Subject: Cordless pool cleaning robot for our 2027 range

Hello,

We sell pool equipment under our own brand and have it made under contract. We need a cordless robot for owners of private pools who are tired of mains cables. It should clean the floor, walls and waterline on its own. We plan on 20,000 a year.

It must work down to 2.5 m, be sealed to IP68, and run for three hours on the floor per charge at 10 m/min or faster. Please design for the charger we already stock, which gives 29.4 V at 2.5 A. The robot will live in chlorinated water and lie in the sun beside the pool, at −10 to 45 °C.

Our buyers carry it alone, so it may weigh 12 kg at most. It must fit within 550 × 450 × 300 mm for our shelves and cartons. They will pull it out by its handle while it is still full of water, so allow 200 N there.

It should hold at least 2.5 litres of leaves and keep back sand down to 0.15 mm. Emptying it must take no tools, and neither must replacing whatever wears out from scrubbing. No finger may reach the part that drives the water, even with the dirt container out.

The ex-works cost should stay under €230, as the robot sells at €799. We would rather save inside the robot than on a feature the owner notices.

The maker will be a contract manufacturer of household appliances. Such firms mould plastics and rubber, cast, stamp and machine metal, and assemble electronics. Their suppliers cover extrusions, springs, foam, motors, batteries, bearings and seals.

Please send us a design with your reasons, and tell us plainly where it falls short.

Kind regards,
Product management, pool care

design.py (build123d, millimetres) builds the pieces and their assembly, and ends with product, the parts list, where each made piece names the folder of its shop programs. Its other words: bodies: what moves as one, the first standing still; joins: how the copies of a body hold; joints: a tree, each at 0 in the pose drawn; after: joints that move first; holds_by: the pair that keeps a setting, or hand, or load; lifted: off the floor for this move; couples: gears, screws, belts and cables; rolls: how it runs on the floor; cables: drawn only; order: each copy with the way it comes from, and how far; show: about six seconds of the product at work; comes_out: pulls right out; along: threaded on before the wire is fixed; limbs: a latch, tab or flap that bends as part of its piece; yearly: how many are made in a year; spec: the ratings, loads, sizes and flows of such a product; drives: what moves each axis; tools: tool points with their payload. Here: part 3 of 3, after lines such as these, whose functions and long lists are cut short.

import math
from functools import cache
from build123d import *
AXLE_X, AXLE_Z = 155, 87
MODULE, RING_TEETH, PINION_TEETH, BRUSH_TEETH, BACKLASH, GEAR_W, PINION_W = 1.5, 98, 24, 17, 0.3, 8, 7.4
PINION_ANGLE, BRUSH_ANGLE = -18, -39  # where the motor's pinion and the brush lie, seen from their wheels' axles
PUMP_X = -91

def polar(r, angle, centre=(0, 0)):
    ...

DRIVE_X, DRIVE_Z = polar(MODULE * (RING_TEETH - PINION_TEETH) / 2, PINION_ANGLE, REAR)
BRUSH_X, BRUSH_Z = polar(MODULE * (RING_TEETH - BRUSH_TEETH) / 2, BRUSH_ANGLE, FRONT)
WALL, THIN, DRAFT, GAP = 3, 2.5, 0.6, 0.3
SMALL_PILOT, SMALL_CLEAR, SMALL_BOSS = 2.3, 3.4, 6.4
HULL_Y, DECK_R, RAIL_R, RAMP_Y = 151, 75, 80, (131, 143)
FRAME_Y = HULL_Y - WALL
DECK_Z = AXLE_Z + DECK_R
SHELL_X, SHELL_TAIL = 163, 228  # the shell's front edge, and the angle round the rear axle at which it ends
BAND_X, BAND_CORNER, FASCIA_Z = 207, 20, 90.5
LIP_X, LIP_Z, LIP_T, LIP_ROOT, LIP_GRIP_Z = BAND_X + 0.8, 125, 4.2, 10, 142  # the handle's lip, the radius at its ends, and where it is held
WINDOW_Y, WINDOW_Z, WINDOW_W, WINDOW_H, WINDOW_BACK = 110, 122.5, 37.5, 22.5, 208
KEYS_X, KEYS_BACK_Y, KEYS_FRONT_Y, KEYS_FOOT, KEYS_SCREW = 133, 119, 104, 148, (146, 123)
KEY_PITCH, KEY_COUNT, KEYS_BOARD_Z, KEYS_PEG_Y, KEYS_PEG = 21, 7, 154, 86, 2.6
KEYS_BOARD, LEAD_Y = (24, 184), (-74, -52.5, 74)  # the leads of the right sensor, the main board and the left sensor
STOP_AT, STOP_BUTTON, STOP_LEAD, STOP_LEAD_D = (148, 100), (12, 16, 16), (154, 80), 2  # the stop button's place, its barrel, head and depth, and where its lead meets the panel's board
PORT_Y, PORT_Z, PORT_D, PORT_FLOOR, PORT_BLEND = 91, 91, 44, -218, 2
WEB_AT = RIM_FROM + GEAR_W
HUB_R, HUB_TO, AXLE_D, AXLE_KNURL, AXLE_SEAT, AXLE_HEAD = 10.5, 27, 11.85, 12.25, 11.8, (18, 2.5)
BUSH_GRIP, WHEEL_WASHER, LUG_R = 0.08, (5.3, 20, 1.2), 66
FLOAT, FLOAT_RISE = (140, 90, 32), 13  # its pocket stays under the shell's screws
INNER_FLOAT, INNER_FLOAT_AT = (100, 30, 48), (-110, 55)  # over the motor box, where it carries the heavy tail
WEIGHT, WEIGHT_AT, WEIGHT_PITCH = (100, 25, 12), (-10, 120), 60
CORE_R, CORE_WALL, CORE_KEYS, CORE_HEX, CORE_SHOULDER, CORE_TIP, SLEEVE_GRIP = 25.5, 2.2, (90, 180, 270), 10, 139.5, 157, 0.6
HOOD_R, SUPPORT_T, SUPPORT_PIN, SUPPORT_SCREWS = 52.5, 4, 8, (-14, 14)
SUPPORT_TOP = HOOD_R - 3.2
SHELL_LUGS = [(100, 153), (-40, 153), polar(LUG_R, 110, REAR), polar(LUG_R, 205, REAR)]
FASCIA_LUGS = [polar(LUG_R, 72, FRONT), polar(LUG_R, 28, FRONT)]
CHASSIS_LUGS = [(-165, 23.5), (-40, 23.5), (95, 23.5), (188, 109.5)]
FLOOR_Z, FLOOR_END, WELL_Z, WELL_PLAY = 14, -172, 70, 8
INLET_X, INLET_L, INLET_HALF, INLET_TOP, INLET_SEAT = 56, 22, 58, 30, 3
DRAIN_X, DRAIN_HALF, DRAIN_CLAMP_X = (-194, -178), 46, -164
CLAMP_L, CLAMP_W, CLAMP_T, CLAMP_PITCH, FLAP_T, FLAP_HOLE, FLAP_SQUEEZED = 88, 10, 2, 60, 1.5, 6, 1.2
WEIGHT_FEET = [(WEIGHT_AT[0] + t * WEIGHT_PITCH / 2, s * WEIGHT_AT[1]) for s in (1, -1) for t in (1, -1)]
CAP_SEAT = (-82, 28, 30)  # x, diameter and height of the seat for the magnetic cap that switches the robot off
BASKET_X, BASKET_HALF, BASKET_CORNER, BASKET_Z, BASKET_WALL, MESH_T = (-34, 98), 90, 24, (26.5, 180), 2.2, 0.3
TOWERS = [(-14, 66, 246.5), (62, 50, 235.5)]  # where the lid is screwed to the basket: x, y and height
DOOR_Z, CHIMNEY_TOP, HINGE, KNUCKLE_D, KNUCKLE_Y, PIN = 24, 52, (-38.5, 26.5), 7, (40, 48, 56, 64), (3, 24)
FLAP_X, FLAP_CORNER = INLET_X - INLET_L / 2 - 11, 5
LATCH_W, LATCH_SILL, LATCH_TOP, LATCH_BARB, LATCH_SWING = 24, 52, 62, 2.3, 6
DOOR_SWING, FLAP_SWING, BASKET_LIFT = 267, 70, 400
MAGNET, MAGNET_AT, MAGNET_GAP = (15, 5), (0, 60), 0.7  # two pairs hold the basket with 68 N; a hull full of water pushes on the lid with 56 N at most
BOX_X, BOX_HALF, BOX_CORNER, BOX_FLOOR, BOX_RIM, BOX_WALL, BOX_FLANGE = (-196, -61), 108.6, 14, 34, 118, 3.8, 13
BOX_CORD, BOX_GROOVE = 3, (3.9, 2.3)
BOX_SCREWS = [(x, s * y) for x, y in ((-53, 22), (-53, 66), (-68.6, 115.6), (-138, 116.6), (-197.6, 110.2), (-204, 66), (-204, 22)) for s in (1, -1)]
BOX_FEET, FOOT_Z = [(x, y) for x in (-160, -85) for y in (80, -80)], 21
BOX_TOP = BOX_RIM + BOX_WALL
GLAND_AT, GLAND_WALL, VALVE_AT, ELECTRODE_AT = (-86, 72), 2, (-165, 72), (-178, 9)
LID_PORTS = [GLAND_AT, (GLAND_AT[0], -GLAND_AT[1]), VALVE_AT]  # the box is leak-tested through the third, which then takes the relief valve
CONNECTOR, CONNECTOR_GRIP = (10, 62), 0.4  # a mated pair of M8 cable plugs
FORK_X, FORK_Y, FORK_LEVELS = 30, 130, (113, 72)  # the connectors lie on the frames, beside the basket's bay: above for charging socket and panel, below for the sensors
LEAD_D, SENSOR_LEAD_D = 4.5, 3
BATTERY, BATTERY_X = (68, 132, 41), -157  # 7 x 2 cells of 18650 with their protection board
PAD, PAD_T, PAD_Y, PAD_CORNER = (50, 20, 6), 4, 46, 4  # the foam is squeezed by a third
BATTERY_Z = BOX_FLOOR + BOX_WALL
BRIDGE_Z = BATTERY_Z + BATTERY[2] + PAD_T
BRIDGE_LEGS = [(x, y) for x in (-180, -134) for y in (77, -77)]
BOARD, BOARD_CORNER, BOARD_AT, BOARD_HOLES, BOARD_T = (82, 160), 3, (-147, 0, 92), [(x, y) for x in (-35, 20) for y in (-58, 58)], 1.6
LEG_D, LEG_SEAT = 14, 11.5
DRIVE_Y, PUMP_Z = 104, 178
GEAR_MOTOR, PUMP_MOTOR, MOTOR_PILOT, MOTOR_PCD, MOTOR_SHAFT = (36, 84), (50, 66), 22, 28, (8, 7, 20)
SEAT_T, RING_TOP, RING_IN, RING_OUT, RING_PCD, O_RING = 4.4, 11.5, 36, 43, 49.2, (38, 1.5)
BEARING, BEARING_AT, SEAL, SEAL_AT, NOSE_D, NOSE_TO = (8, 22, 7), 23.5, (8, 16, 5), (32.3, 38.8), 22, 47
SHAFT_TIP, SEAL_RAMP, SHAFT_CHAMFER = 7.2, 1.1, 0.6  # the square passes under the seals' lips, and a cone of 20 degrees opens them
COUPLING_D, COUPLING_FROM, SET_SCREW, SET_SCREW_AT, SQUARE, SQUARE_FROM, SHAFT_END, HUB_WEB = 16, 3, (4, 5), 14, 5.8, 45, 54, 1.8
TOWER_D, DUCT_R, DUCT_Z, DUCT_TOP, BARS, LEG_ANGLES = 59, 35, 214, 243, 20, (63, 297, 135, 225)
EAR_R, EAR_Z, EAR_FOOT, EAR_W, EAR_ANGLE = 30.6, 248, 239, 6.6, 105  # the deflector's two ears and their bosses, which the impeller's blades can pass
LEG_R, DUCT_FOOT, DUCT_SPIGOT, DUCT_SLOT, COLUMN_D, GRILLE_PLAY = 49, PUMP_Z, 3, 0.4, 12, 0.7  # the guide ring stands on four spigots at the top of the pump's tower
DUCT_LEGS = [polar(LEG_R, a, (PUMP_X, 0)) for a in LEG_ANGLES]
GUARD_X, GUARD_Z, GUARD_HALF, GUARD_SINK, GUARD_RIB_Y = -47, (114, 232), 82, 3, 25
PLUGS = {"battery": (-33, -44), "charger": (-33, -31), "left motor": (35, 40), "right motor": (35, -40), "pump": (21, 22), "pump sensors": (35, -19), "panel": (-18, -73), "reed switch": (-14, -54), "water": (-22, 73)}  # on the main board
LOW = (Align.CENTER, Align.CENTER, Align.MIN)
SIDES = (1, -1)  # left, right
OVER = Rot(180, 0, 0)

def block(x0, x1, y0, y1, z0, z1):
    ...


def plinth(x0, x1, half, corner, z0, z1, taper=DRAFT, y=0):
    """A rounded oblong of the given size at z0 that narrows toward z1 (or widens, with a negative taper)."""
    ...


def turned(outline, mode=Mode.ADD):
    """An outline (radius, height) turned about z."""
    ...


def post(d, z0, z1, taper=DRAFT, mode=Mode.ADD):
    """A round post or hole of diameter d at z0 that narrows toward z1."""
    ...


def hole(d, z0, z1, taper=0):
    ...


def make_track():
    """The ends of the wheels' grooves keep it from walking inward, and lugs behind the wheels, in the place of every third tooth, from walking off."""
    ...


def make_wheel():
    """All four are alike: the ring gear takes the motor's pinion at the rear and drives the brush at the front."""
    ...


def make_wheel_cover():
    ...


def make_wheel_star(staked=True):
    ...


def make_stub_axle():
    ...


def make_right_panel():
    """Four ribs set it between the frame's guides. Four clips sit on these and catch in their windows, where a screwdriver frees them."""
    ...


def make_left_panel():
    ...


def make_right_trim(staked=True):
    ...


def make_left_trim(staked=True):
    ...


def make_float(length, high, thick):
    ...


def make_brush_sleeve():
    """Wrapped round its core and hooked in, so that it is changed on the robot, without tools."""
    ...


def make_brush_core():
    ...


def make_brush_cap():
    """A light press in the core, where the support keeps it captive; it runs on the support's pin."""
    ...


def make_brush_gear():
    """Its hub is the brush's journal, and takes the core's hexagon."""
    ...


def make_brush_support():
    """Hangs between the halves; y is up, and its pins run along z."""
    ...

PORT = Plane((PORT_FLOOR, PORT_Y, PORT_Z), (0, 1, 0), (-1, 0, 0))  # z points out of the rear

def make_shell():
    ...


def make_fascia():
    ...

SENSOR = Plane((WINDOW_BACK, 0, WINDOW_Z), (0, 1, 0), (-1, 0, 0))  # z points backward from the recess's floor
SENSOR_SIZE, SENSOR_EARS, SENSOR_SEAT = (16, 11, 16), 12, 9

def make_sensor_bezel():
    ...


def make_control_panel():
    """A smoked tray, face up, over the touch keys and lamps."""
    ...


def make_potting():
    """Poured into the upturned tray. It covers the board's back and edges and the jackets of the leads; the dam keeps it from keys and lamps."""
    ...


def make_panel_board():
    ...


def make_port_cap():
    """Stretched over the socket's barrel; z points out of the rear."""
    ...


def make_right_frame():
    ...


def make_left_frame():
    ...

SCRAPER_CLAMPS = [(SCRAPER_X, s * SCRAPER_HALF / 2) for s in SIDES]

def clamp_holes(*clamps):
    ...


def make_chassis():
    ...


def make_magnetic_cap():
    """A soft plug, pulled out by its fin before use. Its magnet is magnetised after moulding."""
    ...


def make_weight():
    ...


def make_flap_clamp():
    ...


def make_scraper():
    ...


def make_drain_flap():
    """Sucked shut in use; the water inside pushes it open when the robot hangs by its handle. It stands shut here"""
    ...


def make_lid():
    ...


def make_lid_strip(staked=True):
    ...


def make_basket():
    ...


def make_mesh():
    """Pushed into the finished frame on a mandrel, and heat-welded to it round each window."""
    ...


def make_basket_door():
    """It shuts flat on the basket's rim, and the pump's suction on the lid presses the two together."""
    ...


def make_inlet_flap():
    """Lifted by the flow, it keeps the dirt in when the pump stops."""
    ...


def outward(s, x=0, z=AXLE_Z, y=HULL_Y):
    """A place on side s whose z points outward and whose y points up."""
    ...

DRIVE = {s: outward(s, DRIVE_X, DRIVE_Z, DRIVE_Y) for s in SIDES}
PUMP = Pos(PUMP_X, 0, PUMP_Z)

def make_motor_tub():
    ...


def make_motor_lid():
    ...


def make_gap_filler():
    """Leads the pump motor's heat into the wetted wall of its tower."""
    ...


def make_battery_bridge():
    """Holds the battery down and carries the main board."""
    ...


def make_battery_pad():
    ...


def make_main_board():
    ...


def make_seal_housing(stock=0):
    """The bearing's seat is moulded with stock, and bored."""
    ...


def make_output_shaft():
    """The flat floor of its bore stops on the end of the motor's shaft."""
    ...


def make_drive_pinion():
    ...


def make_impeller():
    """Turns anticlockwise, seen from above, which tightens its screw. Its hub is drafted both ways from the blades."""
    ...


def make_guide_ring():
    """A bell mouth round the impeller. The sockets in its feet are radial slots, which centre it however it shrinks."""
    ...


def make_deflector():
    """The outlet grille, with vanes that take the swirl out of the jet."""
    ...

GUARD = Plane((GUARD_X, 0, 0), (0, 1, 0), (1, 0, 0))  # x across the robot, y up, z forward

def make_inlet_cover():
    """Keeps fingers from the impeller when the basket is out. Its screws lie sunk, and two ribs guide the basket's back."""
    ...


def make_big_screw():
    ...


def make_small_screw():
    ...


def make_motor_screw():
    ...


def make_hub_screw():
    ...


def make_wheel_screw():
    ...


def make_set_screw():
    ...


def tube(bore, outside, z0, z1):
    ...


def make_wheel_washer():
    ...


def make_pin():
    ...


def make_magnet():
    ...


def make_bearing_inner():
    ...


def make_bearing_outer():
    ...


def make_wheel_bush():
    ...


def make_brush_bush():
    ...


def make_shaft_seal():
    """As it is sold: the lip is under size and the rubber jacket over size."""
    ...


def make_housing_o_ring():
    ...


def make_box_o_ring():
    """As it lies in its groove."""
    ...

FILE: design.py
def motor_case(d, length):
    with BuildPart() as case:
        turned([(0, -length), (d / 2 - 1, -length), (d / 2, 1 - length), (d / 2, -length / 2 - 1), (d / 2 - 0.5, -length / 2), (d / 2, 1 - length / 2), (d / 2, 0), (MOTOR_PILOT / 2, 0), (MOTOR_PILOT / 2, 2.5), (0, 2.5)])
        hole(MOTOR_SHAFT[0] + 0.1, -12, 2.5)
        with PolarLocations(MOTOR_PCD / 2, 4, 45):
            hole(3, 0, -7)
    return case.part


def make_gear_motor():
    return motor_case(*GEAR_MOTOR)


def make_pump_motor():
    return motor_case(*PUMP_MOTOR)


def make_motor_shaft():
    d, flat, length = MOTOR_SHAFT
    with BuildPart() as shaft:
        turned([(0, -12), (d / 2, -12), (d / 2, length - SHAFT_CHAMFER), (d / 2 - SHAFT_CHAMFER, length), (0, length)])
        add(block(flat - d / 2, d, -d, d, 5, length), mode=Mode.SUBTRACT)
    return shaft.part


def make_battery():
    with BuildPart() as pack:
        Box(*BATTERY, align=LOW)
        fillet(pack.edges().filter_by(Axis.X), 9)
    return pack.part


def make_reed_switch():
    with BuildPart() as switch:
        Box(14, 23, 6, align=LOW)
    return switch.part


def make_sensor():
    wide, high, deep = SENSOR_SIZE
    with BuildPart() as sensor:
        Box(wide, high, deep, align=LOW)
        add(plinth(-SENSOR_EARS - 3.5, SENSOR_EARS + 3.5, 3.5, 3, SENSOR_SEAT, SENSOR_SEAT + THIN, 0))
        with GridLocations(2 * SENSOR_EARS, 1, 2, 1):
            hole(SMALL_CLEAR, SENSOR_SEAT, deep)
    return sensor.part


def make_socket():
    with BuildPart() as socket:
        turned([(0, -10), (5.5, -10), (6, -9.5), (6, 0), (9, 0), (9, 2), (7, 2), (7, 8), (5, 8), (5, 2), (0, 2)])
        with GridLocations(4.5, 1, 2, 1):
            post(1.5, 2, 7, 0)
    return socket.part


def make_stop_button():
    d, head, deep = STOP_BUTTON
    with BuildPart() as button:
        turned([(0, -deep), (d / 2, -deep), (d / 2, 0), (head / 2, 0), (head / 2, 1.5), (d / 2, 2), (d / 2, 4), (d / 2 - 0.6, 4.6), (0, 4.6)])
    return button.part


def make_panel_nut():
    with BuildPart() as nut:
        with BuildSketch():
            RegularPolygon(9, 6, major_radius=False)
            Circle(6, mode=Mode.SUBTRACT)
        extrude(amount=-5)
    return nut.part


def make_gland():
    with BuildPart() as gland:
        turned([(2.5, -7), (6, -7), (6, 1), (7.4, 1), (7.4, 16), (5, 21), (2.5, 21)])
        for z, high in ((1, 4), (6.5, 7)):
            with BuildSketch(Plane.XY.offset(z)):
                RegularPolygon(7.5, 6, major_radius=False)
                Circle(6, mode=Mode.SUBTRACT)
            extrude(amount=high)
    return gland.part


def make_relief_valve():
    with BuildPart() as valve:
        turned([(0, -7), (6, -7), (6, 5), (7.2, 5), (7.2, 10), (5.5, 12), (0, 12)])
        with BuildSketch(Plane.XY.offset(1)):
            RegularPolygon(7.5, 6, major_radius=False)
        extrude(amount=4)
    return valve.part


def make_gland_ring():
    return tube(12.1, 15, -0.25, 1)  # squeezed by a fifth


def make_connector():
    r, half = CONNECTOR[0] / 2, CONNECTOR[1] / 2
    outline = [(0, half), (3.2, half), (3.8, half - 9), (r, half - 10), (r, 7), (r - 0.8, 7), (r - 0.8, 6), (r + 0.3, 6)]
    with BuildPart() as pair:
        turned(outline + [(x, -z) for x, z in outline[::-1]])
    return pair.part


# ======== Where the pieces go
def meshed(s, angle, count, toward):
    """The turn at which a pinion on side s meshes with its wheel's ring gear, within one tooth of toward."""
    seen = angle if s < 0 else 180 - angle
    return Rot(0, 0, toward + (seen * (1 - RING_TEETH / count) - toward) % (360 / count))


def up(z):
    return Pos(0, 0, z)


def around(r, count, start=0):
    return [Pos(*polar(r, start + 360 * k / count)) for k in range(count)]


def from_below(x, y, z):
    return Pos(x, y, z) * OVER


SIDE = {s: outward(s) for s in SIDES}
WHEELS = [outward(s, x) for s in SIDES for x in (-AXLE_X, AXLE_X)]  # left rear, left front, right rear, right front
MOTORS = [*DRIVE.values(), PUMP]
SHAFTS = [*(DRIVE[s] * meshed(s, PINION_ANGLE, PINION_TEETH, -95) for s in SIDES), PUMP]
BRUSHES = [outward(s, BRUSH_X, BRUSH_Z, 0) * meshed(s, BRUSH_ANGLE, BRUSH_TEETH, turn) for s, turn in ((1, 0), (-1, -105))]
WINDOWS = [Pos(0, s * WINDOW_Y) for s in SIDES]
GLANDS = [Pos(x, y, BOX_TOP) for x, y in LID_PORTS]
UPPER_PLUGS, LOWER_PLUGS = ({s: Pos(FORK_X, s * FORK_Y, z) for s in SIDES} for z in FORK_LEVELS)
CLAMPS = [from_below(x, y, FLOOR_Z - FLAP_SQUEEZED) for x, y in [(DRAIN_CLAMP_X, 0), *SCRAPER_CLAMPS]] + [Pos(FLAP_X, 0, CHIMNEY_TOP + FLAP_SQUEEZED)]
REED_X, REED_Y = CAP_SEAT[0] + 4, 10  # beside the magnet's axis, where its field runs along the reeds


def frame_screws(places):
    return [outward(s, x, z) for s in SIDES for x, z in places]


if __name__ == "__main__":
    track, wheel, cover, star, axle = make_track(), make_wheel(), make_wheel_cover(), make_wheel_star(), make_stub_axle()
    sleeve, core, cap, brush_gear, pinion = make_brush_sleeve(), make_brush_core(), make_brush_cap(), make_brush_gear(), make_drive_pinion()
    housing, shaft, motor_shaft, gear_motor, bezel = make_seal_housing(), make_output_shaft(), make_motor_shaft(), make_gear_motor(), make_sensor_bezel()
    big, small, motor_screw, hub_screw, wheel_screw, nut = make_big_screw(), make_small_screw(), make_motor_screw(), make_hub_screw(), make_wheel_screw(), make_panel_nut()
    assembly = Compound(children=[
        Location() * make_chassis(),  # Chassis-1
        Location() * make_shell(),  # Upper shell-1
        Location() * make_fascia(),  # Fascia-1
        SIDE[1] * make_left_frame(),  # Left frame-1
        SIDE[-1] * make_right_frame(),  # Right frame-1
        SIDE[1] * make_left_panel(),  # Left side panel-1
        SIDE[-1] * make_right_panel(),  # Right side panel-1
        SIDE[1] * make_left_trim(),  # Left trim-1
        SIDE[-1] * make_right_trim(),  # Right trim-1
        *[SIDE[s] * Pos(0, FLOAT_RISE) * make_float(*FLOAT) for s in SIDES],  # Float
        *[outward(s, INNER_FLOAT_AT[0], AXLE_Z + INNER_FLOAT_AT[1], FRAME_Y) * OVER * make_float(*INNER_FLOAT) for s in SIDES],  # Inner float
        *[Pos(WEIGHT_AT[0], s * WEIGHT_AT[1], FOOT_Z) * make_weight() for s in SIDES],  # Trim weight
        *[SIDE[s] * track for s in SIDES],  # Track
        *[at * wheel for at in WHEELS],  # Wheel
        *[at * cover for at in WHEELS],  # Wheel cover
        *[at * star for at in WHEELS],  # Wheel star
        *[at * axle for at in WHEELS],  # Stub axle
        *[at * up(WEB_AT) * OVER * make_wheel_bush() for at in WHEELS],  # Wheel bush
        *[at * up(HUB_TO + GAP) * make_wheel_washer() for at in WHEELS],  # Wheel washer
        *[at * up(HUB_TO + GAP + WHEEL_WASHER[2]) * wheel_screw for at in WHEELS],  # Wheel screw
        *[at * sleeve for at in BRUSHES],  # Brush sleeve
        *[at * core for at in BRUSHES],  # Brush core
        *[at * cap for at in BRUSHES],  # Brush end cap
        *[at * up(HULL_Y) * brush_gear for at in BRUSHES],  # Brush gear
        *[at * up(HULL_Y) * make_brush_bush() for at in BRUSHES],  # Brush bush
        *[at * up(CORE_TIP + 2.2) * big for at in BRUSHES],  # Brush screw
        outward(-1, BRUSH_X, BRUSH_Z, 0) * make_brush_support(),  # Brush support-1
        *[Pos(BRUSH_X + x, 0, BRUSH_Z + SUPPORT_TOP + WALL) * small for x in SUPPORT_SCREWS],  # Support screw
        Location() * make_motor_tub(),  # Motor tub-1
        Location() * make_motor_lid(),  # Motor lid-1
        Pos(sum(BOX_X) / 2, 0, BOX_RIM - BOX_GROOVE[1] / 2) * make_box_o_ring(),  # Box O-ring-1
        *[Pos(x, y, BOX_TOP) * big for x, y in BOX_SCREWS],  # Box screw
        *[at * gear_motor for at in MOTORS[:2]],  # Gear motor
        *[at * motor_shaft for at in SHAFTS[:2]],  # Gear motor shaft
        PUMP * make_pump_motor(),  # Pump motor-1
        PUMP * motor_shaft,  # Pump motor shaft-1
        Pos(PUMP_X, 0) * make_gap_filler(),  # Gap filler-1
        *[at * spot * up(SEAT_T) * motor_screw for at in MOTORS for spot in around(MOTOR_PCD / 2, 4, 45)],  # Motor screw
        *[at * shaft for at in SHAFTS],  # Output shaft
        *[at * Pos(MOTOR_SHAFT[1] - MOTOR_SHAFT[0] / 2 + SET_SCREW[1], 0, SET_SCREW_AT) * Rot(0, 90, 0) * make_set_screw() for at in SHAFTS],  # Set screw
        *[at * housing for at in MOTORS],  # Seal housing
        *[at * up(BEARING_AT) * make_bearing_outer() for at in MOTORS],  # Bearing outer ring
        *[at * up(BEARING_AT) * make_bearing_inner() for at in MOTORS],  # Bearing inner ring
        *[at * up(z) * make_shaft_seal() for at in MOTORS for z in SEAL_AT],  # Shaft seal
        *[at * up(RING_TOP + 0.575) * make_housing_o_ring() for at in MOTORS],  # Housing O-ring
        *[at * spot * up(RING_TOP + WALL) * small for at in MOTORS for spot in around(RING_PCD / 2, 4)],  # Housing screw
        *[at * pinion for at in SHAFTS[:2]],  # Drive pinion
        PUMP * make_impeller(),  # Impeller-1
        *[at * up(SHAFT_END + HUB_WEB) * hub_screw for at in SHAFTS],  # Hub screw
        Location() * make_guide_ring(),  # Guide ring-1
        *[Pos(x, y, DUCT_FOOT + THIN) * big for x, y in DUCT_LEGS],  # Guide ring screw
        Location() * make_deflector(),  # Deflector-1
        *[Pos(PUMP_X, 0, EAR_Z + THIN) * spot * small for spot in around(EAR_R, 2, EAR_ANGLE)],  # Deflector screw
        GUARD.location * make_inlet_cover(),  # Pump inlet cover-1
        *[GUARD.location * Pos(y, DUCT_Z + THIN / 2, THIN - GUARD_SINK) * small for _, y in DUCT_LEGS[:2]],  # Inlet cover screw
        Pos(BATTERY_X, 0, BATTERY_Z) * make_battery(),  # Battery-1
        *[Pos(BATTERY_X, s * PAD_Y, BRIDGE_Z - PAD[2]) * make_battery_pad() for s in SIDES],  # Battery pad
        Location() * make_battery_bridge(),  # Battery bridge-1
        *[Pos(x, y, BATTERY_Z + LEG_SEAT + THIN) * big for x, y in BRIDGE_LEGS],  # Bridge screw
        Pos(*BOARD_AT) * make_main_board(),  # Main board-1
        *[Pos(*BOARD_AT) * Pos(x, y, BOARD_T) * small for x, y in BOARD_HOLES],  # Board screw
        Pos(REED_X, REED_Y, BATTERY_Z) * make_reed_switch(),  # Reed switch-1
        Pos(CAP_SEAT[0], 0) * make_magnetic_cap(),  # Magnetic cap-1
        Pos(CAP_SEAT[0], 0, CAP_SEAT[2] - MAGNET[1]) * make_magnet(),  # Cap magnet-1
        *[at * make_gland() for at in GLANDS[:2]],  # Cable gland
        GLANDS[2] * make_relief_valve(),  # Relief valve-1
        *[at * up(-GLAND_WALL) * nut for at in GLANDS],  # Gland nut
        *[at * make_gland_ring() for at in GLANDS],  # Gland ring
        *[at * Rot(0, 90, 0) * make_connector() for at in (*UPPER_PLUGS.values(), *LOWER_PLUGS.values())],  # Connector
        *[Pos(ELECTRODE_AT[0], s * ELECTRODE_AT[1], BOX_RIM - 5) * make_pin() for s in SIDES],  # Water electrode
        *[from_below(x, y, FOOT_Z - WALL) * big for x, y in BOX_FEET],  # Foot screw
        *[from_below(x, y, FOOT_Z - WALL) * wheel_screw for x, y in WEIGHT_FEET],  # Weight screw
        *[at * big for at in frame_screws(CHASSIS_LUGS)],  # Frame screw
        *[at * big for at in frame_screws(SHELL_LUGS)],  # Shell screw

        *[at * big for at in frame_screws(FASCIA_LUGS)],  # Fascia screw
        Location() * make_drain_flap(),  # Drain flap-1
        Location() * make_scraper(),  # Scraper-1
        *[at * make_flap_clamp() for at in CLAMPS],  # Flap clamp
        *[at * Pos(x, y, CLAMP_T) * small for at in CLAMPS for x, y in clamp_holes((0, 0))],  # Clamp screw
        *[at * bezel for at in WINDOWS],  # Sensor bezel
        *[at * SENSOR.location * make_sensor() for at in WINDOWS],  # Infrared sensor
        *[at * SENSOR.location * Pos(s * SENSOR_EARS, 0, SENSOR_SEAT + THIN) * small for at in WINDOWS for s in SIDES],  # Sensor screw
        Location() * make_control_panel(),  # Control panel-1
        Pos((KEYS_X + SHELL_X) / 2, 0, KEYS_BOARD_Z) * make_panel_board(),  # Panel board-1
        Location() * make_potting(),  # Potting-1
        Pos(*STOP_AT, DECK_Z + 0.2) * make_stop_button(),  # Stop button-1
        *[from_below(KEYS_SCREW[0], s * KEYS_SCREW[1], KEYS_FOOT) * small for s in SIDES],  # Panel screw
        PORT.location * make_socket(),  # Charging socket-1
        PORT.location * up(-WALL) * nut,  # Socket nut-1
        PORT.location * make_port_cap(),  # Socket cap-1
        Location() * make_lid(),  # Lid-1
        Location() * make_lid_strip(),  # Lid strip-1
        Location() * make_basket(),  # Basket-1
        Location() * make_mesh(),  # Filter mesh-1
        *[from_below(x, s * y, z - THIN) * big for x, y, z in TOWERS for s in SIDES],  # Lid screw
        Location() * make_basket_door(),  # Basket door-1
        *[outward(s, *HINGE, KNUCKLE_Y[0]) * make_pin() for s in SIDES],  # Hinge pin
        up(CHIMNEY_TOP) * make_inlet_flap(),  # Inlet flap-1
        *[Pos(MAGNET_AT[0], s * MAGNET_AT[1], z) * make_magnet() for z in (DOOR_Z - MAGNET_GAP - MAGNET[1], DOOR_Z) for s in SIDES],  # Magnet
    ])


# ======== The product
BLACK, GLOSS, TURQUOISE, GREY, RUBBER = "#1e1e1f plastic", "#141415 plastic", "#1f9fb8 plastic", "#55585c plastic", "black rubber"
ACROSS, UP, DOWN, AHEAD, BACK = [0, 1, 0], [0, 0, 1], [0, 0, -1], [1, 0, 0], [-1, 0, 0]
NAMED = (("left", 1, 1), ("right", -1, 2))  # each side's name, sign and copy number
GEAR_MOTOR_NAME = "brushless planetary gear motor 36 mm, 24 V, 12 W, 37:1, 105 rpm, 0.9 N m, Hall encoder"
PUMP_MOTOR_NAME = "brushless motor 50 mm, 24 V, 70 W, 3000 rpm, 0.22 N m, Hall encoder"
MOTOR_THREADS = [{"male": False, "d": 3, "pitch": 0.5, "from": [*polar(MOTOR_PCD / 2, a), 0], "to": [*polar(MOTOR_PCD / 2, a), -7]} for a in (45, 135, 225, 315)]
FINAL_RATIO = RING_TEETH / PINION_TEETH


def made(material, finish, **more):
    return {"material": material, "finish": finish, **more}


def stainless(name):
    return {"bought": name, "material": "stainless steel 316", "finish": "stainless steel"}


def m12(male, z0, z1):
    return [{"male": male, "d": 12, "pitch": 1.5, "from": [0, 0, z0], "to": [0, 0, z1]}]


def copies(name, *numbers):
    return [f"{name}-{n}" for n in numbers]


def run_of(name, first, count):
    return copies(name, *range(first, first + count))


def put(what, way=None, travel=30, **more):
    return {"put": what if isinstance(what, list) else [what], **({"from": list(way), "travel": travel} if way else {}), **more}


def group(name, *steps):
    return {"group": name, "steps": list(steps)}


def against(way):
    return [-v for v in way]


def sealed_shaft(n, way):
    """Screws motor n to its seat, couples the output shaft, and closes the seat with the seal housing."""
    return [put(run_of("Motor screw", 4 * n - 3, 4), way), group(f"shaft {n}", put(f"Output shaft-{n}"), put([f"Bearing outer ring-{n}", f"Bearing inner ring-{n}"], way, 35)),
            put(f"@shaft {n}", way), put(f"Set screw-{n}", Plane(SHAFTS[n - 1]).x_dir, 10),
            group(f"seal housing {n}", put(f"Seal housing-{n}"), put(f"Shaft seal-{2 * n - 1}", against(way)), put(f"Shaft seal-{2 * n}", way), put(f"Housing O-ring-{n}", against(way))),
            put(f"@seal housing {n}", way, 50), put(run_of("Housing screw", 4 * n - 3, 4), way)]


def both_sides(steps):
    return [step for side, s, n in NAMED for step in steps(side, [0, s, 0], n)]


def lead(d, finish, *points):
    """A cable on the frame through the given points; a pair of tuples gives a point and the cable's direction there."""
    return {"d": d, "finish": finish, "through": [["frame", *map(list, p)] if isinstance(p[0], tuple) else ["frame", list(p)] for p in points]}


def plug(name, way=-1):
    x, y = PLUGS[name]
    return (BOARD_AT[0] + x, y, BOARD_AT[2] + BOARD_T + 7), (0, 0, way)


def gland(s, z):
    return (GLAND_AT[0], s * GLAND_AT[1], BOX_TOP + z), (0, 0, 1)


def out_of_the_box(s):
    """Down and up again beside the battery, over the gear motor, through the gland, and forward to the connector."""
    loop = [(x, s * y, z) for x, y, z in ((-154, 97, 92), (-157, 96, 60), (-141, 96, 44), (-125, 96, 60), (-123, 95, 80), (-110, 89, 93), (-94, 77, 98))]
    return [*loop, gland(s, -7), gland(s, 21), (-74, s * 80, 161), (-54, s * 95, 157), (-38, s * 112, 135), (-24, s * 126, 117), connector(UPPER_PLUGS[s], -1)]


def connector(place, end):
    """Where a lead runs into one end of a connector."""
    way = Plane(place).x_dir * end
    return tuple(place.position + way * CONNECTOR[1] / 2), tuple(-way)


MADE = {
    "Chassis": made("ABS", BLACK), "Upper shell": made("ASA", GLOSS), "Fascia": made("ASA", BLACK),
    "Left frame": made("ABS", BLACK), "Right frame": made("ABS", BLACK), "Left side panel": made("ASA", BLACK), "Right side panel": made("ASA", BLACK),
    "Left trim": made("ASA", TURQUOISE, set=True), "Right trim": made("ASA", TURQUOISE, set=True), "Float": made("foam", "white foam"), "Inner float": made("foam", "white foam"), "Trim weight": made("stainless steel 316", "stainless steel"),
    "Track": made("rubber EPDM", RUBBER), "Wheel": made("acetal (POM)", BLACK), "Wheel cover": made("ASA", BLACK), "Wheel star": made("ASA", TURQUOISE, set=True), "Stub axle": made("stainless steel 316", "stainless steel"),
    "Brush sleeve": made("rubber EPDM", RUBBER), "Brush core": made("PP", BLACK), "Brush end cap": made("acetal (POM)", BLACK), "Brush gear": made("acetal (POM)", "white plastic"), "Brush support": made("acetal (POM)", BLACK),
    "Motor tub": made("PC-ABS", GREY), "Motor lid": made("PC-ABS", GREY), "Output shaft": made("stainless steel 316", "stainless steel"), "Seal housing": made("PBT-GF30", BLACK), "Drive pinion": made("acetal (POM)", "white plastic"),
    "Impeller": made("PA6-GF30", GREY), "Guide ring": made("ABS", BLACK), "Pump inlet cover": made("ABS", BLACK), "Battery pad": made("foam", "black foam"), "Battery bridge": made("PC-ABS", BLACK),
    "Main board": made("FR4", "green"), "Panel board": made("FR4", "green"), "Drain flap": made("silicone", RUBBER), "Scraper": made("rubber EPDM", RUBBER), "Flap clamp": made("ABS", BLACK),
    "Sensor bezel": made("ASA", BLACK), "Control panel": made("PC", "#101012 translucent plastic"), "Socket cap": made("TPE", RUBBER), "Lid": made("ASA", GLOSS), "Lid strip": made("ASA", TURQUOISE, set=True),
    "Basket": made("PP", "light grey plastic"), "Basket door": made("PP", "light grey plastic"), "Inlet flap": made("silicone", "white rubber"), "Deflector": made("ASA", GLOSS), "Magnetic cap": made("TPE", RUBBER),
}

# Supply: the pack gives 25.2 V (21 to 29.4), 8 A at most, through its own protection and thermistor, to J1 and the 6.3 A fuse. The controller reads all three shunts and holds the sum to 5 A and 110 W.
#   The charger's 29.4 V, 2.5 A comes by J2, a 3.15 A fuse and a diode, so its pins are dead. The reed switch (J8, behind 1 k) cuts all rails while the magnetic cap is on.
#   The stop button's contact is closed at rest. Once it opens, or its lead breaks, a latch on the main board cuts the supply of all three motors, whatever the controller does, until the start key sets it anew.
#   25.2 V, switched by the controller: left and right gear motor, 0.7 A rated and 1.5 A peak, each from its three-phase driver by J3, J4 (8 cores: phases and Hall sensors);
#     pump motor, 3.3 A rated and 6.8 A peak in its windings, from its bridge by J5, Hall sensors by J6. The peaks come only at low speed, where the pack gives a part of them.
#     On the floor the pump runs at three quarters of its speed and takes 35 W of the mean 44 W; on walls it runs at full speed.
#   12 V, 0.1 A from that by a linear regulator: the gate driver of the pump's bridge.
#   5 V, 1 A from the step-down converter: beeper and, switched, the Hall sensors. 3.3 V, 0.6 A: controller, gyroscope, water electrodes (J9), and by a 0.2 A fuse and J7 (4 cores: supply, return, one-wire data and stop contact) the panel board, which switches and reads both infrared sensors.
#   By key, after a cycle or at low battery the controller switches motors and sensors off and sleeps on 0.4 mA from the pack; it looks at the keys twice a second.
#   The leads of the charging socket, the panel and both sensors part at sealed connectors, so that shell and fascia come off with the motor box shut.
#   All leads that end in the box's lid have a loop, so that they are plugged with the lid held 120 above the tub.
CABLES = [
    lead(4, "red rubber", ((BATTERY_X - 14, -BATTERY[1] / 2, 66), (0, -1, 0)), (-170, -84, 73), (-170, -94, 91), (-177, -84, 108), (-180, -58, 113), plug("battery")),
    *(lead(4, "grey rubber", ((DRIVE_X + 8, s * (DRIVE_Y - GEAR_MOTOR[1]), DRIVE_Z + 6), (0, -s, 0)), (-86, s * 6, 86), (-78, s * 18, 99), (-80, s * 38, 108), (-99, s * 43, 113), plug(f"{side} motor")) for side, s, _ in NAMED),
    lead(3.5, "blue rubber", ((PUMP_X + 20, 6, PUMP_Z - PUMP_MOTOR[1]), (0, 0, -1)), (-72, 6, 68), (-87, 7, 51), (-102, 9, 68), (-101, 12, 95), (-113, 18, 110), plug("pump")),
    lead(2.5, "grey rubber", ((PUMP_X + 20, -6, PUMP_Z - PUMP_MOTOR[1]), (0, 0, -1)), (-72, -6, 68), (-87, -7, 51), (-102, -9, 68), (-97, -12, 97), (-103, -16, 109), plug("pump sensors")),
    lead(2, "white rubber", ((REED_X, REED_Y - 11.5, BATTERY_Z + 3), (0, -1, 0)), (-73, -45, 50), (-73, -85, 85), (-100, -90, 105), (-138, -78, 111), plug("reed switch")),
    *(lead(1.5, "yellow rubber", ((ELECTRODE_AT[0], s * ELECTRODE_AT[1], BOX_RIM - 5), (0, 0, -1)), (-181 + s, 10 + 9 * s, 107), (-183 + s, 50, 108), (-182 + s, 84, 106), (-181, 95 + s, 90), (-182, 95 + s, 62),
           (-173, 95 + s, 50), (-164, 95 + s, 62), (-166 + s, 93, 98), (-168 + s, 82, 110), plug("water")) for s in SIDES),
    lead(LEAD_D, RUBBER, plug("charger", 1), (-173, -19, 112), (-158, 25, 111), (-153, 80, 111), *out_of_the_box(1)),
    lead(LEAD_D, RUBBER, plug("panel", 1), (-160, -84, 112), *out_of_the_box(-1)),
    lead(LEAD_D, RUBBER, ((PORT_FLOOR + 8, PORT_Y, PORT_Z + 6), (-0.3, 0, 1)), (-214, 92, 116), (-200, 94, 141), (-165, 92, 163), (-115, 92, 174), (-65, 100, 173), (-20, 110, 156), (30, 118, 147), (62, 123, 146), (76, 126, 140), (80, 128, 128), (74, 129.5, 117),
         connector(UPPER_PLUGS[1], 1)),
    lead(LEAD_D, RUBBER, (((KEYS_X + SHELL_X) / 2, LEAD_Y[1], KEYS_BOARD_Z), (0, 0, -1)), (142, -62, 132), (124, -96, 122), (95, -124, 114), connector(UPPER_PLUGS[-1], 1)),
    *(lead(SENSOR_LEAD_D, RUBBER, ((WINDOW_BACK - SENSOR_SIZE[2], s * WINDOW_Y, WINDOW_Z), (-1, 0, 0)), (168, s * 114, 113), (120, s * 127, 82), connector(LOWER_PLUGS[s], 1)) for s in SIDES),
    lead(STOP_LEAD_D, RUBBER, ((*STOP_AT, DECK_Z + 0.2 - STOP_BUTTON[2]), (0, 0, -1)), (151, 90, 136), ((*STOP_LEAD, KEYS_FOOT - 0.5), (0, 0, 1)), ((*STOP_LEAD, KEYS_BOARD_Z), (0, 0, 1))),
    *(lead(SENSOR_LEAD_D, RUBBER, (((KEYS_X + SHELL_X) / 2, s * LEAD_Y[2], KEYS_BOARD_Z), (0, 0, -1)), (147, s * 82, 128), (115, s * 108, 102), (60, s * 113, 94), (0, s * 116, 96), (-19, s * 124, 85), connector(LOWER_PLUGS[s], -1)) for s in SIDES),
]

product = {
    "name": "Cordless tracked pool cleaning robot",
    "yearly": 20000,
    "pieces": {
        **{name: {"folder": name.lower().replace(" ", "_"), **piece} for name, piece in MADE.items()},
        # The machine screws and set screws have a nylon locking patch; the tapping screws lock themselves in the plastic.
        **{f"{name} screw": stainless("TAPPING 4.2x13") for name in ("Brush", "Box", "Guide ring", "Bridge", "Foot", "Frame", "Shell", "Fascia", "Lid")},
        **{f"{name} screw": stainless("TAPPING 2.9x9.5") for name in ("Support", "Housing", "Deflector", "Inlet cover", "Board", "Clamp", "Sensor", "Panel")},
        "Motor screw": stainless("ISO7045 M3x10"), "Hub screw": stainless("ISO7045 M4x8"), "Wheel screw": stainless("ISO7045 M5x12"), "Weight screw": stainless("ISO7045 M5x12"), "Set screw": stainless("ISO4026 M4x5"),
        "Wheel washer": stainless("large or penny washer M5, 20 x 1.2, A4"), "Hinge pin": stainless("grooved pin ISO 8745, 3 x 24, A4"), "Water electrode": stainless("ISO2338 3x24"),
        "Wheel bush": {"bought": "flanged plain bush 12 x 14 x 15, flange 20, plastic", "material": "acetal (POM)", "finish": "light grey plastic", "grams": 1.2},
        "Brush bush": {"bought": "flanged plain bush 16 x 18 x 12, flange 24, plastic", "material": "acetal (POM)", "finish": "light grey plastic", "grams": 1.2},
        "Bearing outer ring": {"bought": "BEARING 608"}, "Bearing inner ring": {"bought": "BEARING 608"}, **{name: {"bought": "MAGNET 15x5", "finish": "black epoxy paint"} for name in ("Magnet", "Cap magnet")},
        "Shaft seal": {"bought": "rotary shaft seal 8 x 16 x 5, FKM, stainless spring", "material": "rubber FKM", "finish": "brown rubber", "grams": 2},
        "Housing O-ring": {"bought": "ORING 38x1.5", "material": "rubber EPDM"},
        "Box O-ring": {"bought": "O-ring 214 x 3, EPDM 70", "material": "rubber EPDM", "finish": RUBBER, "grams": 6},
        "Gear motor": {"bought": GEAR_MOTOR_NAME, "material": "steel and zinc", "finish": "steel", "grams": 430, "threads": MOTOR_THREADS},
        "Gear motor shaft": {"bought": GEAR_MOTOR_NAME, "material": "steel C45", "finish": "steel", "grams": 6},
        "Pump motor": {"bought": PUMP_MOTOR_NAME, "material": "steel and aluminium", "finish": "blackened steel", "grams": 600, "threads": MOTOR_THREADS},
        "Pump motor shaft": {"bought": PUMP_MOTOR_NAME, "material": "steel C45", "finish": "steel", "grams": 6},
        "Battery": {"bought": "lithium-ion battery pack 7S2P 18650, 25.2 V, 7 Ah, 176 Wh, with protection board and thermistor", "material": "PVC", "finish": "blue plastic", "grams": 760},
        "Reed switch": {"bought": "reed switch in a flat case 23 x 14 x 6, normally open, 100 V 0.5 A, with leads", "material": "ABS", "finish": "white plastic", "grams": 4},
        "Infrared sensor": {"bought": "infrared distance sensor, potted IP68, 3.3 V, with window and lead", "material": "PC", "finish": "#0c0c10 plastic", "grams": 8},
        "Stop button": {"bought": "sealed push button 12 mm, normally closed, 6 N, IP68, 30 V 0.1 A, with moulded lead", "material": "PA6", "finish": "red plastic", "grams": 5},
        "Charging socket": {"bought": "charging socket M12 x 1.5, 2 pins, IP68, 60 V 4 A, with seal and moulded lead", "material": "PA6", "finish": BLACK, "grams": 9, "threads": m12(True, 0, -10)},
        "Cable gland": {"bought": "potted cable entry M12 x 1.5 for 4.5 mm cable, nylon, IP68", "material": "PA6", "finish": BLACK, "grams": 4, "threads": m12(True, 1, -7)},
        "Relief valve": {"bought": "one-way pressure relief valve M12 x 1.5, opens outward at 0.3 bar, nylon, IP68", "material": "PA6", "finish": BLACK, "grams": 4, "threads": m12(True, 1, -7)},
        "Gland ring": {"bought": "flat sealing ring M12, 12.1 x 15 x 1.25, EPDM", "material": "rubber EPDM", "finish": RUBBER, "grams": 0.1},
        "Connector": {"bought": "in-line cable connector M8, plug and socket mated, 4 pins, keyed, IP68, 30 V 4 A, moulded on its leads", "material": "TPU", "finish": RUBBER, "grams": 12},
        **{name: {"bought": "locknut M12 x 1.5, nylon", "material": "PA6", "finish": BLACK, "grams": 1, "threads": m12(False, 0, -5)} for name in ("Gland nut", "Socket nut")},
        "Potting": {"bought": "clear polyurethane potting resin", "material": "resin", "finish": "clear", "grams": 42},
        "Gap filler": {"bought": "thermal gap filler, two-part silicone, 1.5 W/mK", "material": "silicone", "finish": "grey rubber", "grams": 22},
        "Filter mesh": {"bought": "woven polypropylene filter mesh bag, 100 micron", "material": "PP", "finish": "white fabric", "grams": 9},
    },
    "bodies": {
        "frame": ["Chassis-1"],
        **{f"{side} pinion": [f"{name}-{n}" for name in ("Gear motor shaft", "Output shaft", "Set screw", "Bearing inner ring", "Drive pinion", "Hub screw")] for side, _, n in NAMED},
        **{f"{side} {end} wheel": [f"{name}-{2 * n - 1 + k}" for name in ("Wheel", "Wheel bush", "Wheel cover", "Wheel star")] for side, _, n in NAMED for k, end in enumerate(("rear", "front"))},
        **{f"{side} brush": [f"Brush {name}-{n}" for name in ("sleeve", "core", "end cap", "gear", "screw")] for side, _, n in NAMED},
        "impeller": ["Pump motor shaft-1", "Output shaft-3", "Set screw-3", "Bearing inner ring-3", "Impeller-1", "Hub screw-3"],
        "basket": ["Basket-1", "Filter mesh-1", "Lid-1", "Lid strip-1", *run_of("Lid screw", 1, 4), *copies("Hinge pin", 1, 2)],
        "door": ["Basket door-1", "Inlet flap-1", "Flap clamp-4", *copies("Clamp screw", 7, 8), *copies("Magnet", 3, 4)],
        "magnetic cap": ["Magnetic cap-1", "Cap magnet-1"],
    },
    "joins": [
        *([f"Stub axle-{k}", f"{'Left' if k < 3 else 'Right'} frame-1", "press"] for k in range(1, 5)),
        *([f"{a}-{k}", f"{b}-{k}", how] for k in range(1, 5) for a, b, how in (("Wheel bush", "Wheel", "press"), ("Wheel cover", "Wheel", "snap"), ("Wheel star", "Wheel cover", "stake"))),
        *(join for side, _, n in NAMED for join in (
            [f"{side.title()} side panel-1", f"{side.title()} frame-1", "snap"], [f"{side.title()} trim-1", f"{side.title()} side panel-1", "stake"], [f"Brush bush-{n}", f"{side.title()} frame-1", "press"],
            [f"Brush sleeve-{n}", f"Brush core-{n}", "snap"], [f"Brush end cap-{n}", f"Brush core-{n}", "press"], [f"Sensor bezel-{n}", "Fascia-1", "weld"], [f"Water electrode-{n}", "Motor lid-1", "glue"],
            [f"Inner float-{n}", f"{side.title()} frame-1", "glue"], [f"Hinge pin-{n}", "Basket-1", "press"], [f"Magnet-{n}", "Chassis-1", "glue"], [f"Magnet-{n + 2}", "Basket door-1", "overmould"])),
        *(join for n in (1, 2, 3) for join in ([f"Bearing inner ring-{n}", f"Output shaft-{n}", "press"], [f"Shaft seal-{2 * n - 1}", f"Seal housing-{n}", "press"], [f"Shaft seal-{2 * n}", f"Seal housing-{n}", "press"])),
        ["Lid strip-1", "Lid-1", "stake"], ["Gap filler-1", "Motor lid-1", "glue"], ["Panel board-1", "Control panel-1", "press"], ["Filter mesh-1", "Basket-1", "weld"], ["Reed switch-1", "Motor tub-1", "glue"],
        ["Socket cap-1", "Charging socket-1", "press"],  # a soft cap that the hand pulls off for charging
        ["Stop button-1", "Control panel-1", "glue"], ["Potting-1", "Stop button-1", "glue"], ["Potting-1", "Control panel-1", "glue"], ["Potting-1", "Panel board-1", "glue"], *([pad, "Battery-1", "glue"] for pad in copies("Battery pad", 1, 2)), ["Cap magnet-1", "Magnetic cap-1", "overmould"],
        *([f"Connector-{k}", f"{'Left' if k % 2 else 'Right'} frame-1", "clamp"] for k in range(1, 5)),
    ],
    "joints": [
        *({"name": f"{side} {name}", "type": "hinge", "on": "frame", "moves": f"{side} {name}", "at": [x, s * y, z], "axis": ACROSS} for side, s, _ in NAMED
          for name, x, y, z in (("rear wheel", -AXLE_X, HULL_Y + 18, AXLE_Z), ("front wheel", AXLE_X, HULL_Y + 18, AXLE_Z), ("pinion", DRIVE_X, DRIVE_Y + BEARING_AT, DRIVE_Z), ("brush", BRUSH_X, FRAME_Y, BRUSH_Z))),
        {"name": "impeller", "type": "hinge", "on": "frame", "moves": "impeller", "at": [PUMP_X, 0, PUMP_Z + BEARING_AT], "axis": UP},
        {"name": "basket", "type": "slide", "on": "frame", "moves": "basket", "at": [INLET_X, 0, DOOR_Z], "axis": UP, "range": [0, BASKET_LIFT], "comes_out": True, "holds_by": "hand"},  # the hand holds it while it is lifted; seated, its weight and two pairs of magnets do
        {"name": "door", "type": "hinge", "on": "basket", "moves": "door", "at": [HINGE[0], 0, HINGE[1]], "axis": ACROSS, "range": [0, DOOR_SWING], "after": {"basket": BASKET_LIFT, "door latch": LATCH_SWING}, "holds_by": ["Basket door-1", "Basket-1"]},  # the latch holds it shut; open, it hangs free
        {"name": "magnetic cap", "type": "slide", "on": "frame", "moves": "magnetic cap", "at": [CAP_SEAT[0], 0, FLOOR_Z], "axis": DOWN, "range": [0, 30], "comes_out": True, "lifted": True, "holds_by": ["Magnetic cap-1", "Chassis-1"]},  # the robot is tipped up to pull it
    ],
    "limbs": [
        {"name": "door latch", "of": "Basket door-1", "box": [[BASKET_X[1] - LATCH_BARB, -LATCH_W / 2 - 1, BASKET_Z[0] + 3.2], [BASKET_X[1] + 5, LATCH_W / 2 + 1, LATCH_TOP + 1]], "at": [BASKET_X[1] + 1.3, 0, BASKET_Z[0]], "axis": ACROSS, "range": [0, LATCH_SWING]},
        {"name": "inlet flap", "of": "Inlet flap-1", "box": [[FLAP_X + CLAMP_W / 2 + 2, -70, -1], [80, 70, 3]], "at": [FLAP_X + CLAMP_W / 2 + 2, 0, CHIMNEY_TOP + FLAP_T], "axis": against(ACROSS), "range": [0, FLAP_SWING]},
    ],
    "couples": [couple for side, _, n in NAMED for couple in (
        {"follows": f"{side} pinion", "drive": f"{side} rear wheel", "ratio": FINAL_RATIO, "between": [f"Drive pinion-{n}", f"Wheel-{2 * n - 1}"]},
        {"follows": f"{side} front wheel", "drive": f"{side} rear wheel", "between": [f"Wheel-{2 * n}", f"Wheel-{2 * n - 1}"], "belt": f"Track-{n}"},
        {"follows": f"{side} brush", "drive": f"{side} front wheel", "ratio": RING_TEETH / BRUSH_TEETH, "between": [f"Brush gear-{n}", f"Wheel-{2 * n}"]})],
    "drives": [
        *({"joint": f"{side} rear wheel", "by": [f"Gear motor-{n}", f"Gear motor shaft-{n}"], "rated": 3, "peak": 6, "speed": 150, "brake": False} for side, _, n in NAMED),
        {"joint": "impeller", "by": ["Pump motor-1", "Pump motor shaft-1"], "rated": 0.22, "peak": 0.45, "speed": 18000, "brake": False},
    ],
    "rolls": {"along": AHEAD, "wheels": [[f"{side} {end} wheel", f"Wheel-{2 * n - 1 + k}"] for side, _, n in NAMED for k, end in enumerate(("rear", "front"))]},  # the wheels roll inside the tracks, which lie on the floor
    "tools": [{"on": "Basket-1", "at": [sum(BASKET_X) / 2, 0, 80], "payload_kg": 1}],  # 3.2 litres of wet leaves and sand, estimated
    "cables": CABLES,
    "order": [
        group("motor box", put("Motor tub-1"), put("Reed switch-1", UP, 90),
              *both_sides(lambda side, out, n: [put([f"Gear motor-{n}", f"Gear motor shaft-{n}"], path=[[0, -21 * out[1], 0], [0, 0, 80]]), *sealed_shaft(n, out)]),
              put("Battery-1", UP, 90), put(copies("Battery pad", 1, 2), UP, 50), put("Battery bridge-1", UP, 80), put(run_of("Bridge screw", 1, 4), UP, 90),
              put("Main board-1", UP, 40), put(run_of("Board screw", 1, 4), UP, 40), put("Box O-ring-1", UP),
              group("pump", put("Motor lid-1"), put(["Pump motor-1", "Pump motor shaft-1"], DOWN, 90), *sealed_shaft(3, UP), put("Gap filler-1", in_place="poured"), put(copies("Water electrode", 1, 2), UP),
                    put(copies("Gland ring", 1, 2, 3), UP), put([*copies("Cable gland", 1, 2), "Relief valve-1"], UP), put(copies("Gland nut", 1, 2, 3), DOWN)),
              put("@pump", UP), put(run_of("Box screw", 1, len(BOX_SCREWS)), UP)),
        put("Chassis-1"), put(copies("Magnet", 1, 2), UP), put(copies("Trim weight", 1, 2), UP), put(run_of("Weight screw", 1, 4), DOWN),
        put("@motor box", UP, 100), put(run_of("Foot screw", 1, 4), DOWN),
        put(["Drain flap-1", "Scraper-1"], DOWN), put(copies("Flap clamp", 1, 2, 3), DOWN), put(run_of("Clamp screw", 1, 6), DOWN),
        put("Guide ring-1", UP, 120), put(run_of("Guide ring screw", 1, 4), UP, 140), put("Pump inlet cover-1", AHEAD), put(copies("Inlet cover screw", 1, 2), AHEAD),
        put("Brush support-1", DOWN, 70), put(copies("Support screw", 1, 2), UP),
        *both_sides(lambda side, out, n: [
            group(f"{side} brush half", put(f"Brush core-{n}"), put(f"Brush end cap-{n}", against(out)), put(f"Brush sleeve-{n}", in_place="wound")), put(f"@{side} brush half", out, 160),
            group(f"{side} side", put(f"{side.title()} frame-1"), put(copies("Stub axle", 2 * n - 1, 2 * n), against(out), 40), put(f"Brush bush-{n}", out), put(f"Inner float-{n}", against(out))), put(f"@{side} side", out, 60),
            put(run_of("Frame screw", 4 * n - 3, 4), out), put([f"Drive pinion-{n}", f"Brush gear-{n}"], out, 40), put([f"Hub screw-{n}", f"Brush screw-{n}"], out)]),
        group("control panel", put("Control panel-1"), put("Stop button-1", UP), put("Panel board-1", DOWN), put("Potting-1", in_place="poured")),
        group("shell", put("Upper shell-1"), put("@control panel", DOWN), put(copies("Panel screw", 1, 2), DOWN), put("Charging socket-1", BACK), put("Socket nut-1", AHEAD), put("Socket cap-1", BACK)),
        put("@shell", path=[[-9, 0, 8], [-10, 0, 14], [-7, 0, 20], [0, 0, 230]]),
        put("Impeller-1", UP, 50), put("Hub screw-3", UP, 50), put("Deflector-1", UP), put(copies("Deflector screw", 1, 2), UP),
        group("fascia", put("Fascia-1"), put(copies("Sensor bezel", 1, 2), AHEAD, 45), put(copies("Infrared sensor", 1, 2), BACK, 45), put(run_of("Sensor screw", 1, 4), BACK, 45)),
        put("@fascia", UP, 90),
        *both_sides(lambda side, out, n: [
            put(copies("Connector", n, n + 2), path=[[0, -60 * out[1], 0], [0, 0, 220]]),  # their halves come on the leads, and are mated in the empty bay
            put(run_of("Shell screw", 4 * n - 3, 4) + run_of("Fascia screw", 2 * n - 1, 2), out),
            *(step for k in (2 * n - 1, 2 * n) for step in (group(f"wheel {k}", put(f"Wheel-{k}"), put(f"Wheel bush-{k}", against(out))), put(f"@wheel {k}", out, 40), put(f"Wheel washer-{k}", out), put(f"Wheel screw-{k}", out))),
            put(f"Track-{n}", in_place="wound"),  # stretched over the rear wheel, and rolled onto the front one
            put(f"Float-{n}", out, 45),
            group(f"{side} panel", put(f"{side.title()} side panel-1"), put(f"{side.title()} trim-1", out)), put(f"@{side} panel", out, 50),
            *(step for k in (2 * n - 1, 2 * n) for step in (group(f"cover {k}", put(f"Wheel cover-{k}"), put(f"Wheel star-{k}", out)), put(f"@cover {k}", out, 40)))]),
        group("door", put("Basket door-1"), put(copies("Magnet", 3, 4), DOWN), put("Inlet flap-1", UP), put("Flap clamp-4", UP), put(copies("Clamp screw", 7, 8), UP)),
        group("lid", put("Lid-1"), put("Lid strip-1", UP)),
        group("basket", put("Basket-1"), put("Filter mesh-1", DOWN, 160), put("@lid", UP, 110), put(run_of("Lid screw", 1, 4), DOWN, 240), put("@door", DOWN, 40), put("Hinge pin-1", ACROSS), put("Hinge pin-2", against(ACROSS))),
        put("@basket", UP, 250),
        group("magnetic cap", put("Cap magnet-1"), put("Magnetic cap-1", DOWN)), put("@magnetic cap", DOWN),
    ],
    "show": [
        {"move": {"roll": 400, "impeller": 2880, "inlet flap": FLAP_SWING}, "seconds": 2, "steady": True},
        {"move": {"roll": 0, "impeller": 5760, "inlet flap": 0}, "seconds": 2, "steady": True},
        {"move": {"basket": BASKET_LIFT}, "seconds": 1.2},
        {"move": {"door latch": LATCH_SWING}, "seconds": 0.3},
        {"move": {"door": 90}, "seconds": 0.8},
    ],
    "spec": {"size": [495, 395, 265], "grams": 10400, "volts": 25.2, "watts": 44, "run_hours": 3, "ip": 68, "depth_m": 2.5, "use": "wet, outdoor, pool water", "celsius": [-10, 45],  # 44 W is the mean on the floor, 110 W the most
             "loads": [{"on": "Fascia-1", "newtons": 200, "way": AHEAD, "at": [BAND_X + 2, 0, LIP_GRIP_Z]}],  # lifted by the handle, full of water
             "flows": [{"of": "water", "bar": 0.08, "in": [INLET_X, 0, FLOOR_Z + 4], "out": [PUMP_X + 12, 20, 255], "open": {"inlet flap": FLAP_SWING}, "bore": 5}]},
}
